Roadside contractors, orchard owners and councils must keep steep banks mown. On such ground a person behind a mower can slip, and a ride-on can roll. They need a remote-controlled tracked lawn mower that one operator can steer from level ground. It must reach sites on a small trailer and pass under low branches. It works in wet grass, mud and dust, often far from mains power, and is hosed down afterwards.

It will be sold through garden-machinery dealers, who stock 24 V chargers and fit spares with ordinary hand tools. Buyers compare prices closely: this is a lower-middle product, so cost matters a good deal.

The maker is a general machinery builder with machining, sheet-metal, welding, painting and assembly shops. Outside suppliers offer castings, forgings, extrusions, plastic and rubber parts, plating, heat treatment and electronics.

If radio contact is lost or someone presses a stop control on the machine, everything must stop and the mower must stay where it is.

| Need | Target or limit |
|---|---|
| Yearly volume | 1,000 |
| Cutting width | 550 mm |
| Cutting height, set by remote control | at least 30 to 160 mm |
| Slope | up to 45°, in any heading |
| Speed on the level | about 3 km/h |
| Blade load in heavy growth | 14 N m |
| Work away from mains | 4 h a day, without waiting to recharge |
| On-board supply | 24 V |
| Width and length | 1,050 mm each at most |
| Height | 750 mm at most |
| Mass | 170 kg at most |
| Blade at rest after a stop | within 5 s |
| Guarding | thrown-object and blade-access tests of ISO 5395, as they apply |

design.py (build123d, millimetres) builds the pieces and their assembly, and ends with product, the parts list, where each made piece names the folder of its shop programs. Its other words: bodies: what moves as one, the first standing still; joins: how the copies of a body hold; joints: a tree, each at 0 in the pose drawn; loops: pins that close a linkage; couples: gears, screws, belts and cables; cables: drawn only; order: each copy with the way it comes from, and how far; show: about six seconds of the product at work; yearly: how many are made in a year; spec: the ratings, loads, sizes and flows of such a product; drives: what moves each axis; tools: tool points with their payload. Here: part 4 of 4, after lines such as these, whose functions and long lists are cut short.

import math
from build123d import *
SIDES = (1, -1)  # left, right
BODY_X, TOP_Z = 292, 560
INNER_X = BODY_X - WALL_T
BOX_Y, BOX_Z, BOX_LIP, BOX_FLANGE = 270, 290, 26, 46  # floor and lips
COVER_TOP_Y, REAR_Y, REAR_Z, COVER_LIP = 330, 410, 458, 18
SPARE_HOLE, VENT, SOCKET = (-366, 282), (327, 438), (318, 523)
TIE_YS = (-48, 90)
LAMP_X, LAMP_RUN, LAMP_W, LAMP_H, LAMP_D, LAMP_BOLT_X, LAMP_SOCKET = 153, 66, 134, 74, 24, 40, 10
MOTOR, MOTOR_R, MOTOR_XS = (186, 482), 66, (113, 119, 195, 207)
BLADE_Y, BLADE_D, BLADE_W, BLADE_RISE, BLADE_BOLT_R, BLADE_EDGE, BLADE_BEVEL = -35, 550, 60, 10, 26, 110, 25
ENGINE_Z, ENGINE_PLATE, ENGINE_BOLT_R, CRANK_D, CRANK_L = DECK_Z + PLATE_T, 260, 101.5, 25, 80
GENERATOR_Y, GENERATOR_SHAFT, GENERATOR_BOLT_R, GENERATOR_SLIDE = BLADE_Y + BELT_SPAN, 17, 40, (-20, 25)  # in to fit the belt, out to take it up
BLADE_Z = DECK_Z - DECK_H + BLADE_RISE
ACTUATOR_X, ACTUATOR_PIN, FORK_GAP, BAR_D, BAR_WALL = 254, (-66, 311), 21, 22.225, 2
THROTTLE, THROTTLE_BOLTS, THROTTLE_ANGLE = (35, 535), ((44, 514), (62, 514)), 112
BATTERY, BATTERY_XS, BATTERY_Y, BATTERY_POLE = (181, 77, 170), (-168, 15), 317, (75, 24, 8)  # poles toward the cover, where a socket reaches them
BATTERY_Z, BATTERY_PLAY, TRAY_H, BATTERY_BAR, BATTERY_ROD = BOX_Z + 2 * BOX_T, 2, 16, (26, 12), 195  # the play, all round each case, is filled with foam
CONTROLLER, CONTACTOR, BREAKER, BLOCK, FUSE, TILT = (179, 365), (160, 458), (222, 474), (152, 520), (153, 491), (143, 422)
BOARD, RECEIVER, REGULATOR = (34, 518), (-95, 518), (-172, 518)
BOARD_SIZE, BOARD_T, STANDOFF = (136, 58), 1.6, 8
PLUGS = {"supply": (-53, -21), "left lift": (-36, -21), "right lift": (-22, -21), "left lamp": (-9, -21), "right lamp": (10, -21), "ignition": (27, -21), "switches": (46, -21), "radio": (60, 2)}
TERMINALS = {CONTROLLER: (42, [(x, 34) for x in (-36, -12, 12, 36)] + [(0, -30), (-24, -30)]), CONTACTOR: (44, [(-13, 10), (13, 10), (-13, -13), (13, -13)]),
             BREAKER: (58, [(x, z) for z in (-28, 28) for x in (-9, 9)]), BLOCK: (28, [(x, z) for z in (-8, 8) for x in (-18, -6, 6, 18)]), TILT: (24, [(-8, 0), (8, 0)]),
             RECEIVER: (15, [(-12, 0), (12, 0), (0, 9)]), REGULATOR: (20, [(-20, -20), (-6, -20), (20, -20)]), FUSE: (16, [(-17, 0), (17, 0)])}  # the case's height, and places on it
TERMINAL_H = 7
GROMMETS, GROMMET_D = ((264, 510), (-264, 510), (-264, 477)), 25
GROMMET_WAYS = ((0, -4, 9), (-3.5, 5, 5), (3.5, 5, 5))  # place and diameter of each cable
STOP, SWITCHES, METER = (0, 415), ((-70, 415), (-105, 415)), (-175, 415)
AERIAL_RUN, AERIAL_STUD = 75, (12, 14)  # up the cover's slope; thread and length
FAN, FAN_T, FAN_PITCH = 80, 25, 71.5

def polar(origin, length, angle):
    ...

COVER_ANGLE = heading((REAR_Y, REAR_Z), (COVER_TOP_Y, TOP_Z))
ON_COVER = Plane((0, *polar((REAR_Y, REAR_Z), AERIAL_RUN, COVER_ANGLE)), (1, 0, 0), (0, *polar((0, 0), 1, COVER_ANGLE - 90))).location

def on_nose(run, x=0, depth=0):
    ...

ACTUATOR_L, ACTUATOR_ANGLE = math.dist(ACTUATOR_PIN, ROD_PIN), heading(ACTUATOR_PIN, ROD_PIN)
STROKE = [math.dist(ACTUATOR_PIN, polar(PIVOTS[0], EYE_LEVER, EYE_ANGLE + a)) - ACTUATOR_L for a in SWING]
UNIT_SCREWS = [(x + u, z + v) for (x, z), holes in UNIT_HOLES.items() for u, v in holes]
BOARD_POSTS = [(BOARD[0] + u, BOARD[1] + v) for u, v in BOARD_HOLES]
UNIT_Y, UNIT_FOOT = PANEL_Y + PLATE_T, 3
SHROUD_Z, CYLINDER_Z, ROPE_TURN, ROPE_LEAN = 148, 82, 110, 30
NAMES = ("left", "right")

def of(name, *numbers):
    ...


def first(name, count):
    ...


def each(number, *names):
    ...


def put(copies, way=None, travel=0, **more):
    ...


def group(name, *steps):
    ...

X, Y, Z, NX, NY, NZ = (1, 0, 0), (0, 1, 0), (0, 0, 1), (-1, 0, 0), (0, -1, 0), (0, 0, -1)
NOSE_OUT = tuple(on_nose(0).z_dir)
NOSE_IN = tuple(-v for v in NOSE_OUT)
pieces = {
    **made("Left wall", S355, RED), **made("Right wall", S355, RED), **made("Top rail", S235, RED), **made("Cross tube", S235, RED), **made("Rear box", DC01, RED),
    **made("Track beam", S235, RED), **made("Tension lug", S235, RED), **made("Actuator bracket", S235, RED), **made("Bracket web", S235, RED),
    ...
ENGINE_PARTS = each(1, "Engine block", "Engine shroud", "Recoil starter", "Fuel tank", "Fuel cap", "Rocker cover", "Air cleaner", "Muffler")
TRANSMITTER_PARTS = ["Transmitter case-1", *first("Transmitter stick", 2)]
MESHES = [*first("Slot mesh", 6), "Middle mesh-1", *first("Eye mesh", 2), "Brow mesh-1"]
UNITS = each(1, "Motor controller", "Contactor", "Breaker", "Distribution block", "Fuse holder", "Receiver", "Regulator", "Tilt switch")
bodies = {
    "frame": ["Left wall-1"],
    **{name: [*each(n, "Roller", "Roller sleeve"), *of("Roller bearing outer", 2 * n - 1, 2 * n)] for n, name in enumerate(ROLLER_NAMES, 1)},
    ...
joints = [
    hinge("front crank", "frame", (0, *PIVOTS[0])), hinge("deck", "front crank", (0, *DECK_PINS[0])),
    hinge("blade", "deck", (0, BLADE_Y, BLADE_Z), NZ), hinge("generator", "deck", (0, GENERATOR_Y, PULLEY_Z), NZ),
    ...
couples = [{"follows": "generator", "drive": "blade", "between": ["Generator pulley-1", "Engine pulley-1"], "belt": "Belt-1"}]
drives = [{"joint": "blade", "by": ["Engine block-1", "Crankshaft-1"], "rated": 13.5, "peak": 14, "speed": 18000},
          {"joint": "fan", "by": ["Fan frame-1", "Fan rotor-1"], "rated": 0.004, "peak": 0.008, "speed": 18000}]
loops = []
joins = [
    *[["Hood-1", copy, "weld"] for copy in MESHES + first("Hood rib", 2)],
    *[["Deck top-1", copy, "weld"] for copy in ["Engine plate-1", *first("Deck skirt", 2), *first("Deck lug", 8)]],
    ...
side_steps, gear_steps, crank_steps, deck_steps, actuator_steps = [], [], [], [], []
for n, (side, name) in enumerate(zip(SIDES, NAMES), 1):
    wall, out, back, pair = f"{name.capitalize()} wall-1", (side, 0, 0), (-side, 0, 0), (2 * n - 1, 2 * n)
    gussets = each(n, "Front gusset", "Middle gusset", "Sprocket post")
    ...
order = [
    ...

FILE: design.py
    group("mowing deck", put(["Deck top-1"]), put(["Deck skirt-1"], X, 30), put(["Deck skirt-2"], NX, 30), put(["Engine plate-1", *first("Deck lug", 8)], Z, 30),
          *[step for n, way, other in ((1, NY, Y), (2, Y, NY)) for step in (put([f"Flap-{n}"], way, 20), put([f"Clamp strip-{n}"], way, 20),
                                                                            put(of("Flap bolt", *range(6 * n - 5, 6 * n + 1)), way, 25), put(of("Flap nut", *range(6 * n - 5, 6 * n + 1)), other, 15))],
          put(["@generator set"], Z, 60), put(["Generator guard-1"], Z, 140), put(first("Guard bolt", 4), Z, 30),
          put([*ENGINE_PARTS, "Crankshaft-1"], Z, 100), put(["Engine bolt-1"], NZ, 25), put(["Crank key-1"], X, 10), put(["Engine pulley-1"], NZ, 80),
          put(["Belt-1"], in_place="wound"),  # endless: slipped on with the generator slid forward, then tensioned
          put(["Belt guard-1"], NZ, 90), put([*of("Engine bolt", 2, 3), *first("Guard nut", 4)], NZ, 25),
          *[put([copy], NZ, 60) for copy in each(1, "Blade hub", "Blade", "Blade washer", "Crank bolt")], put(first("Blade bolt", 2), NZ, 20),
          put(["@front lift"], Z, 60), put(["@left rear lift"], Z, 60), put(["@right rear lift"], Z, 60), *deck_steps),
    put(["@mowing deck"], NZ, 460), put(of("Pivot bolt", 1, 3), X, 25), put(of("Pivot bolt", 2, 4), NX, 25),
    *actuator_steps,
    put(first("Grommet", 3), NY, 10), put(each(1, "Fan frame", "Fan rotor"), NX, 40), put(first("Fan nut", 4), NX, 10), put(each(1, "Charge socket", "Socket cap"), X, 25), put(["Socket nut-1"], NX, 20),
    put(first("Panel spacer", 4), Y, 30),
    group("panel", put(["Electrics panel-1"]), put(UNITS + first("Board post", len(BOARD_POSTS)), Y, 20), put(["Relay board-1"], Y, 20), put(first("Unit screw", len(UNIT_SCREWS)) + first("Board screw", len(BOARD_POSTS)), Y, 15)),
    put(["@panel"], Y, 150), put(first("Panel nut", 4), Y, 20), put(first("Cable tie", 4), in_place="tied"),
    *[step for n in (1, 2) for step in (group(f"battery {n}", put([f"Battery-{n}"]), put([f"Battery band-{n}"], NZ, 20)),
                                        put([f"@battery {n}"], path=[[0, 0, 15], [0, 42, 0], [0, 0, 11], [0, 110, 0]]))],
    put(["Battery bar-1"], path=[[0, 0, 10], [0, 130, 0]]),
    put(first("Battery rod", 2), NZ, 200), put(of("Battery nut", 1, 3), NZ, 15), put(of("Battery nut", 2, 4), Z, 15),
    group("cover", put(["Rear cover-1"]), put([*each(1, "Stop body", "Stop head")], Y, 30), put(["Voltmeter-1", *first("Rocker switch", 2)], Y, 30), put(["Stop contacts-1"], NY, 20),
          put(["Aerial-1"], (0, *polar((0, 0), 1, COVER_ANGLE - 90)), 20), put(["Aerial nut-1"], (0, *polar((0, 0), 1, COVER_ANGLE + 90)), 20)),
    put(["@cover"], Z, 280), put(of("Cover bolt", 1, 3, 5), Z, 15), put(of("Cover bolt", 2, 4, 6), Y, 15),
    group("bonnet", put(["Hood-1"]), put(MESHES, NZ, 20), put(["Hood rib-1"], X, 20), put(["Hood rib-2"], NX, 20),
          *[put(each(n, "Lamp body", "Lamp reflector", "Lamp lens"), NOSE_OUT, 20) for n in (1, 2)], put(first("Lamp bolt", 4), NOSE_IN, 15)),
    put(["@bonnet"], Z, 290), put(first("Hood bolt", 5), X, 15), put(of("Hood bolt", *range(6, 11)), NX, 15),
    put(TRANSMITTER_PARTS, Z, 160),
]


def terminal(place, k):
    height, spots = TERMINALS[place]
    return place[0] - spots[k][0], UNIT_Y + height + TERMINAL_H, place[1] + spots[k][1]


def plug(name, shift=0):
    return BOARD[0] - PLUGS[name][0] + shift, UNIT_Y + STANDOFF + BOARD_T, BOARD[1] + PLUGS[name][1]


def pole(n, sign):
    return BATTERY_XS[n] + sign * BATTERY_POLE[0], BATTERY_Y + BATTERY_POLE[1], BATTERY_Z + BATTERY[2] + BATTERY_POLE[2]


def cable(d, colour, leaves, points, arrives):
    """Through points (x, y, z) on the frame or (x, y, z, body); a fifth item fixes the direction there."""
    spots = [Vector(point[:3]) for point in points]
    ways = [leaves, *[(b - a).normalized() + (c - b).normalized() for a, b, c in zip(spots, spots[1:], spots[2:])], arrives]
    ways = [Vector(point[4] if len(point) > 4 else way).normalized() for point, way in zip(points, ways)]
    return {"d": d, "finish": f"{colour} rubber", "through": [[point[3] if len(point) > 3 else "frame", list(spot), list(way)] for point, spot, way in zip(points, spots, ways)]}


def jumper(d, colour, start, end, y, lean=0.8):
    """A wire in the box that arches rearward to y between two terminals, leaning along its way at both."""
    way = Vector(end[0] - start[0], 0, end[2] - start[2]).normalized() * lean
    return cable(d, colour, way + Vector(Y), [start, ((start[0] + end[0]) / 2, y, (start[2] + end[2]) / 2), end], way + Vector(NY))


def in_grommet(k, hole, way):
    return GROMMETS[k][0] + GROMMET_WAYS[hole][0], BOX_Y + 1.5, GROMMETS[k][1] + GROMMET_WAYS[hole][1], "frame", way


STOP_Y, SWITCH_Y, METER_Y = REAR_Y - 47, REAR_Y - 17.1, REAR_Y - 19
ACTUATOR_GLAND = polar(polar(ACTUATOR_PIN, 27, ACTUATOR_ANGLE), 58, ACTUATOR_ANGLE - 90)
ACTUATOR_DOWN = (0, *polar((0, 0), 1, ACTUATOR_ANGLE + 90))
AERIAL_LEAD, AERIAL_IN = tuple((ON_COVER * Pos(0, 0, -AERIAL_STUD[1])).position), (0, *polar((0, 0), 1, COVER_ANGLE + 90))
SWITCHED, RETURN = terminal(FUSE, 1), terminal(BLOCK, 6)

# Supply rails
#   24 V battery rail: two 12 V 20 Ah batteries in series, 63 A two-pole breaker, distribution block; 10 mm2 leads.
#     The block's fused outlets: 50 A from the generator's 28 V regulator, 10 A from the charging socket, 3 A to the contactor's coil.
#     The main switch, the relay board's K5, the stop button's first contact and the tilt switch lie in series with that coil, so a parked machine draws nothing.
#     The same chain feeds the controller's enable input and with it both brake coils, 0.6 A each, which the motors cannot keep alive going downhill.
#   24 V drive rail, 49 A rated and 100 A peak: from the 100 A contactor to the motor controller.
#   24 V auxiliary rail, from the contactor through a 10 A fuse: the relay board's K1 to K4 (two actuators of 2.5 A, two lamps of 0.25 A), fan 0.1 A, voltmeter.
#   5 V, 1 A, from the relay board's converter: its controller chip and the receiver.
#     Converter and K5 are fed from the main switch, through a jumper to the light switch and a core of that switch's cable.
# Loads and inputs
#   Each track motor: one bridge of the controller, 50 A peak; its orange cable holds three 4 mm2 phases, the Hall sensors and the brake coil.
#   Both actuators: relays K1 and K2, which reverse them; their limit switches are inside. Lamps: relay K3, by radio or by the light switch.
#   Engine: relay K4 earths the ignition when it drops out: by radio, on loss of signal or supply, or by the stop button's second contact.
#   Radio: relay K5 opens the coil's chain on loss of signal, and closes again only after the transmitter's ignition switch has gone off and on.
#     From K5 the chain runs to the stop button's first contact as a core of that button's sheathed cable.
#   The stop button thus cuts tracks, lift and engine, and the springs put the brakes on. So do K5, and the tilt switch if the mower starts to go over.
#   Receiver: a coaxial lead from the aerial on the cover; two channels to the motor controller and three to the relay board. The throttle is set by hand, through a Bowden cable.
# The three cables to the deck hang in loops that reach its lowest place.
# Plugs, lugs and terminal boots are left undrawn, and a sheathed cable with all its cores is drawn as one
cables = [
    cable(6, "black", (1, 0, 0.7), [pole(0, 1), pole(1, -1)], (1, 0, -0.7)),
    cable(6, "red", (0.6, 0.6, 0.5), [pole(1, 1), (122, 366, 478), (170, 378, 464), terminal(BREAKER, 1)], (0.7, -0.7, -0.1)),
    cable(6, "black", (0.6, 0.6, 0.5), [pole(0, -1), (-205, 366, 478), (-100, 378, 472), (160, 390, 452), terminal(BREAKER, 0)], (0.7, -0.7, 0)),
    jumper(6, "red", terminal(BREAKER, 3), terminal(BLOCK, 1), 355, 1.6), jumper(6, "black", terminal(BREAKER, 2), terminal(BLOCK, 2), 362, 1.2),
    jumper(6, "red", terminal(BLOCK, 0), terminal(CONTACTOR, 1), 346), jumper(6, "red", terminal(CONTACTOR, 0), terminal(CONTROLLER, 1), 356),
    jumper(6, "black", terminal(BLOCK, 3), terminal(CONTROLLER, 2), 366, 0.4),
    cable(5, "red", (0.8, 1, 0), [terminal(REGULATOR, 0), (-100, 346, 490), (0, 355, 484), (100, 346, 516), terminal(BLOCK, 7)], (0.8, -1, 0)),
    cable(5, "black", (0.5, 1, 0), [terminal(REGULATOR, 1), (-110, 352, 488), (0, 362, 482), (100, 352, 502), terminal(BLOCK, 3)], (0.5, -1, 0)),
    cable(3, "red", (0, 1, 0.4), [terminal(CONTACTOR, 0), (171, 345, 482), (169, 334, 493), terminal(FUSE, 0)], NY), jumper(3, "grey", plug("radio"), terminal(RECEIVER, 0), 327, 0),
    cable(3, "grey", Y, [terminal(RECEIVER, 1), (-70, 352, 490), (60, 380, 455), (150, 375, 360), terminal(CONTROLLER, 4)], NY),
    cable(2, "red", Y, [terminal(BLOCK, 5), (120, 350, 505), (-20, 362, 470), (SWITCHES[0][0] + 2, 375, 428), (SWITCHES[0][0] + 2, SWITCH_Y, SWITCHES[0][1])], Y),
    cable(2, "red", NY, [(SWITCHES[0][0] - 2, SWITCH_Y, SWITCHES[0][1]), (-87, 378, 408), (SWITCHES[1][0] + 2.5, SWITCH_Y, SWITCHES[1][1])], Y),
    cable(2, "red", Z, [(-5, STOP_Y + 15, STOP[1] + 19), (30, 376, 452), (105, 370, 436), (132, 346, 423), terminal(TILT, 1)], NY),
    cable(2, "red", Y, [terminal(TILT, 0), (151, 341, 423), (149, 351, 435), terminal(CONTACTOR, 3)], NY),
    cable(2, "red", Y, [terminal(CONTACTOR, 3), (152, 368, 425), (190, 368, 352), terminal(CONTROLLER, 5)], NY),
    cable(3, "black", AERIAL_IN, [AERIAL_LEAD, (-16, 338, 504), (-55, 336, 518), (-88, 329, 527), terminal(RECEIVER, 2)], NY),
    jumper(2, "black", terminal(CONTACTOR, 2), RETURN, 362, 0),
    cable(3, "black", Y, [plug("switches", 2), (-4, 345, 494), (5, 374, 462), (5, STOP_Y + 15, STOP[1] + 19)], NZ),
    cable(3, "black", Y, [plug("switches", -2), (-30, 345, 494), (-92, 368, 445), (SWITCHES[1][0], SWITCH_Y, SWITCHES[1][1])], Y),

    cable(9, "orange", X, [(MOTOR_XS[3], 226, 520), in_grommet(0, 0, Y), (254, 345, 500), (236, 380, 445), terminal(CONTROLLER, 0)], NY),
    cable(9, "orange", NX, [(-MOTOR_XS[3], 226, 520), in_grommet(1, 0, Y), (-225, 343, 510), (-60, 368, 484), (95, 378, 440), terminal(CONTROLLER, 3)], NY),
    cable(9, "black", (-0.6, -0.8, 0), [(-34, GENERATOR_Y - 44.5, ENGINE_Z + 11, "deck"), (-91, 76, 216, "deck"), (-126, -10, 218, "deck"), (-173, -40, 250, "deck"), (-182, 36, 302, "deck"),
                                        (-170, 144, 376), (-214, 215, 398), (-252, 234, 452), in_grommet(2, 0, Y), (-262, 312, 486), (-230, 330, 502), terminal(REGULATOR, 2)], (1, -1, 0)),
    cable(5, "black", NX, [(-86, BLADE_Y - 16, ENGINE_Z + 120, "deck"), (-128, -55, 305, "deck"), (-152, -72, 256, "deck"), (-188, -40, 266, "deck"), (-190, 90, 366), (-218, 208, 384),
                           (-266, 234, 446), in_grommet(2, 1, Y), (-240, 322, 494), (-60, 335, 490), plug("ignition")], NY),
    cable(5, "black", (0, 1, -0.3), [(BODY_X + 14, THROTTLE[0] + 47, THROTTLE[1] - 16), (BODY_X + 12, 108, 512), (BODY_X - 10, 129, 508), (250, 126, 512), (200, 105, 540), (140, 82, 520), (134, 56, 460),
                                     (170, 0, 330, "deck"), (165, -100, 362, "deck"), (105, -190, 385, "deck"), (65, BLADE_Y - 200, ENGINE_Z + CYLINDER_Z + 17, "deck")], NZ),
]
for colour, source, outlet, shift in (("red", SWITCHED, terminal(BLOCK, 4), -2), ("black", RETURN, RETURN, 2)):
    cables += [jumper(3, colour, source, plug("supply", shift), 338, 0),
               cable(2, colour, Y, [source, (100, 348, 502 + shift), (-90, 366, 484 + shift), (-165 + shift, 368, 436), (METER[0] + shift, METER_Y, METER[1])], Y),
               cable(2, colour, Y, [source, (178, 344, 520 + shift), (250, 338 + shift, 516), (INNER_X - 8, VENT[0] + shift, VENT[1] + FAN / 2)], NZ),
               cable(3, colour, Y, [outlet, (196, 340, 533 + shift), (250, 321, 526 + shift), (BODY_X - 16, SOCKET[0], SOCKET[1] + shift)], X)]
for k, (side, name) in enumerate(zip(SIDES, NAMES)):
    inside = [(235, 372, 488), (254, 335, 512)] if side > 0 else [(-150, 345, 512), (-245, 325, 515)]
    for load, hole, z in (("lift", 1 + k, 530.6), ("lamp", 2 - k, 535.7)):
        harness = [plug(f"{name} {load}"), (plug(f"{name} {load}")[0] + side * 45, 350, 496), *inside, in_grommet(k, hole, NY), (side * 254, 232, z - 10), (side * 253.4, 190, z, "frame", NY),
                   *[(side * 254.4, y, z, "frame", NY) for y in TIE_YS[::-1]]]
        if load == "lift":
            cables.append(cable(5, "black", Y, [*harness, (side * 250, -108, 470), (side * ACTUATOR_X, *ACTUATOR_GLAND, f"{name} actuator")], ACTUATOR_DOWN))
        else:
            cables.append(cable(5, "black", Y, [*harness, (side * 250, -170, 522), (side * 235, -290, 480), (side * 200, -372, 432), (side * 165, -388, 376),
                                                tuple(on_nose(LAMP_RUN, side * LAMP_X, LAMP_SOCKET).origin)], NOSE_OUT))

product = {
    "name": "Remote-controlled tracked slope mower, 550 mm cut",
    "yearly": 1000,
    "pieces": pieces, "bodies": bodies, "joins": joins, "joints": joints, "loops": loops, "couples": couples, "drives": drives, "cables": cables, "order": order,
    "tools": [{"on": "Blade-1", "at": [0, BLADE_Y, BLADE_Z], "payload_kg": 0}],
    "show": [{"move": {"left lift": STROKE[1], "throttle": -30, "blade": 720}, "seconds": 1.2},
             {"move": {"left lift": STROKE[0] / 2, "blade": 2160}, "seconds": 1.6},
             {"move": {"left sprocket": 360, "right sprocket": 360, "blade": 3960, "fan": 1440}, "seconds": 2, "steady": True},
             {"move": {"left sprocket": 540, "right sprocket": 180, "blade": 5040, "fan": 2160}, "seconds": 1.2, "steady": True}],
    "spec": {"size": [950, 900, None], "grams": 137000, "volts": 24,
             "loads": [{"joint": f"{name} sprocket", "newton_metres": 67} for name in NAMES] + [{"joint": "blade", "newton_metres": 14}]},
}
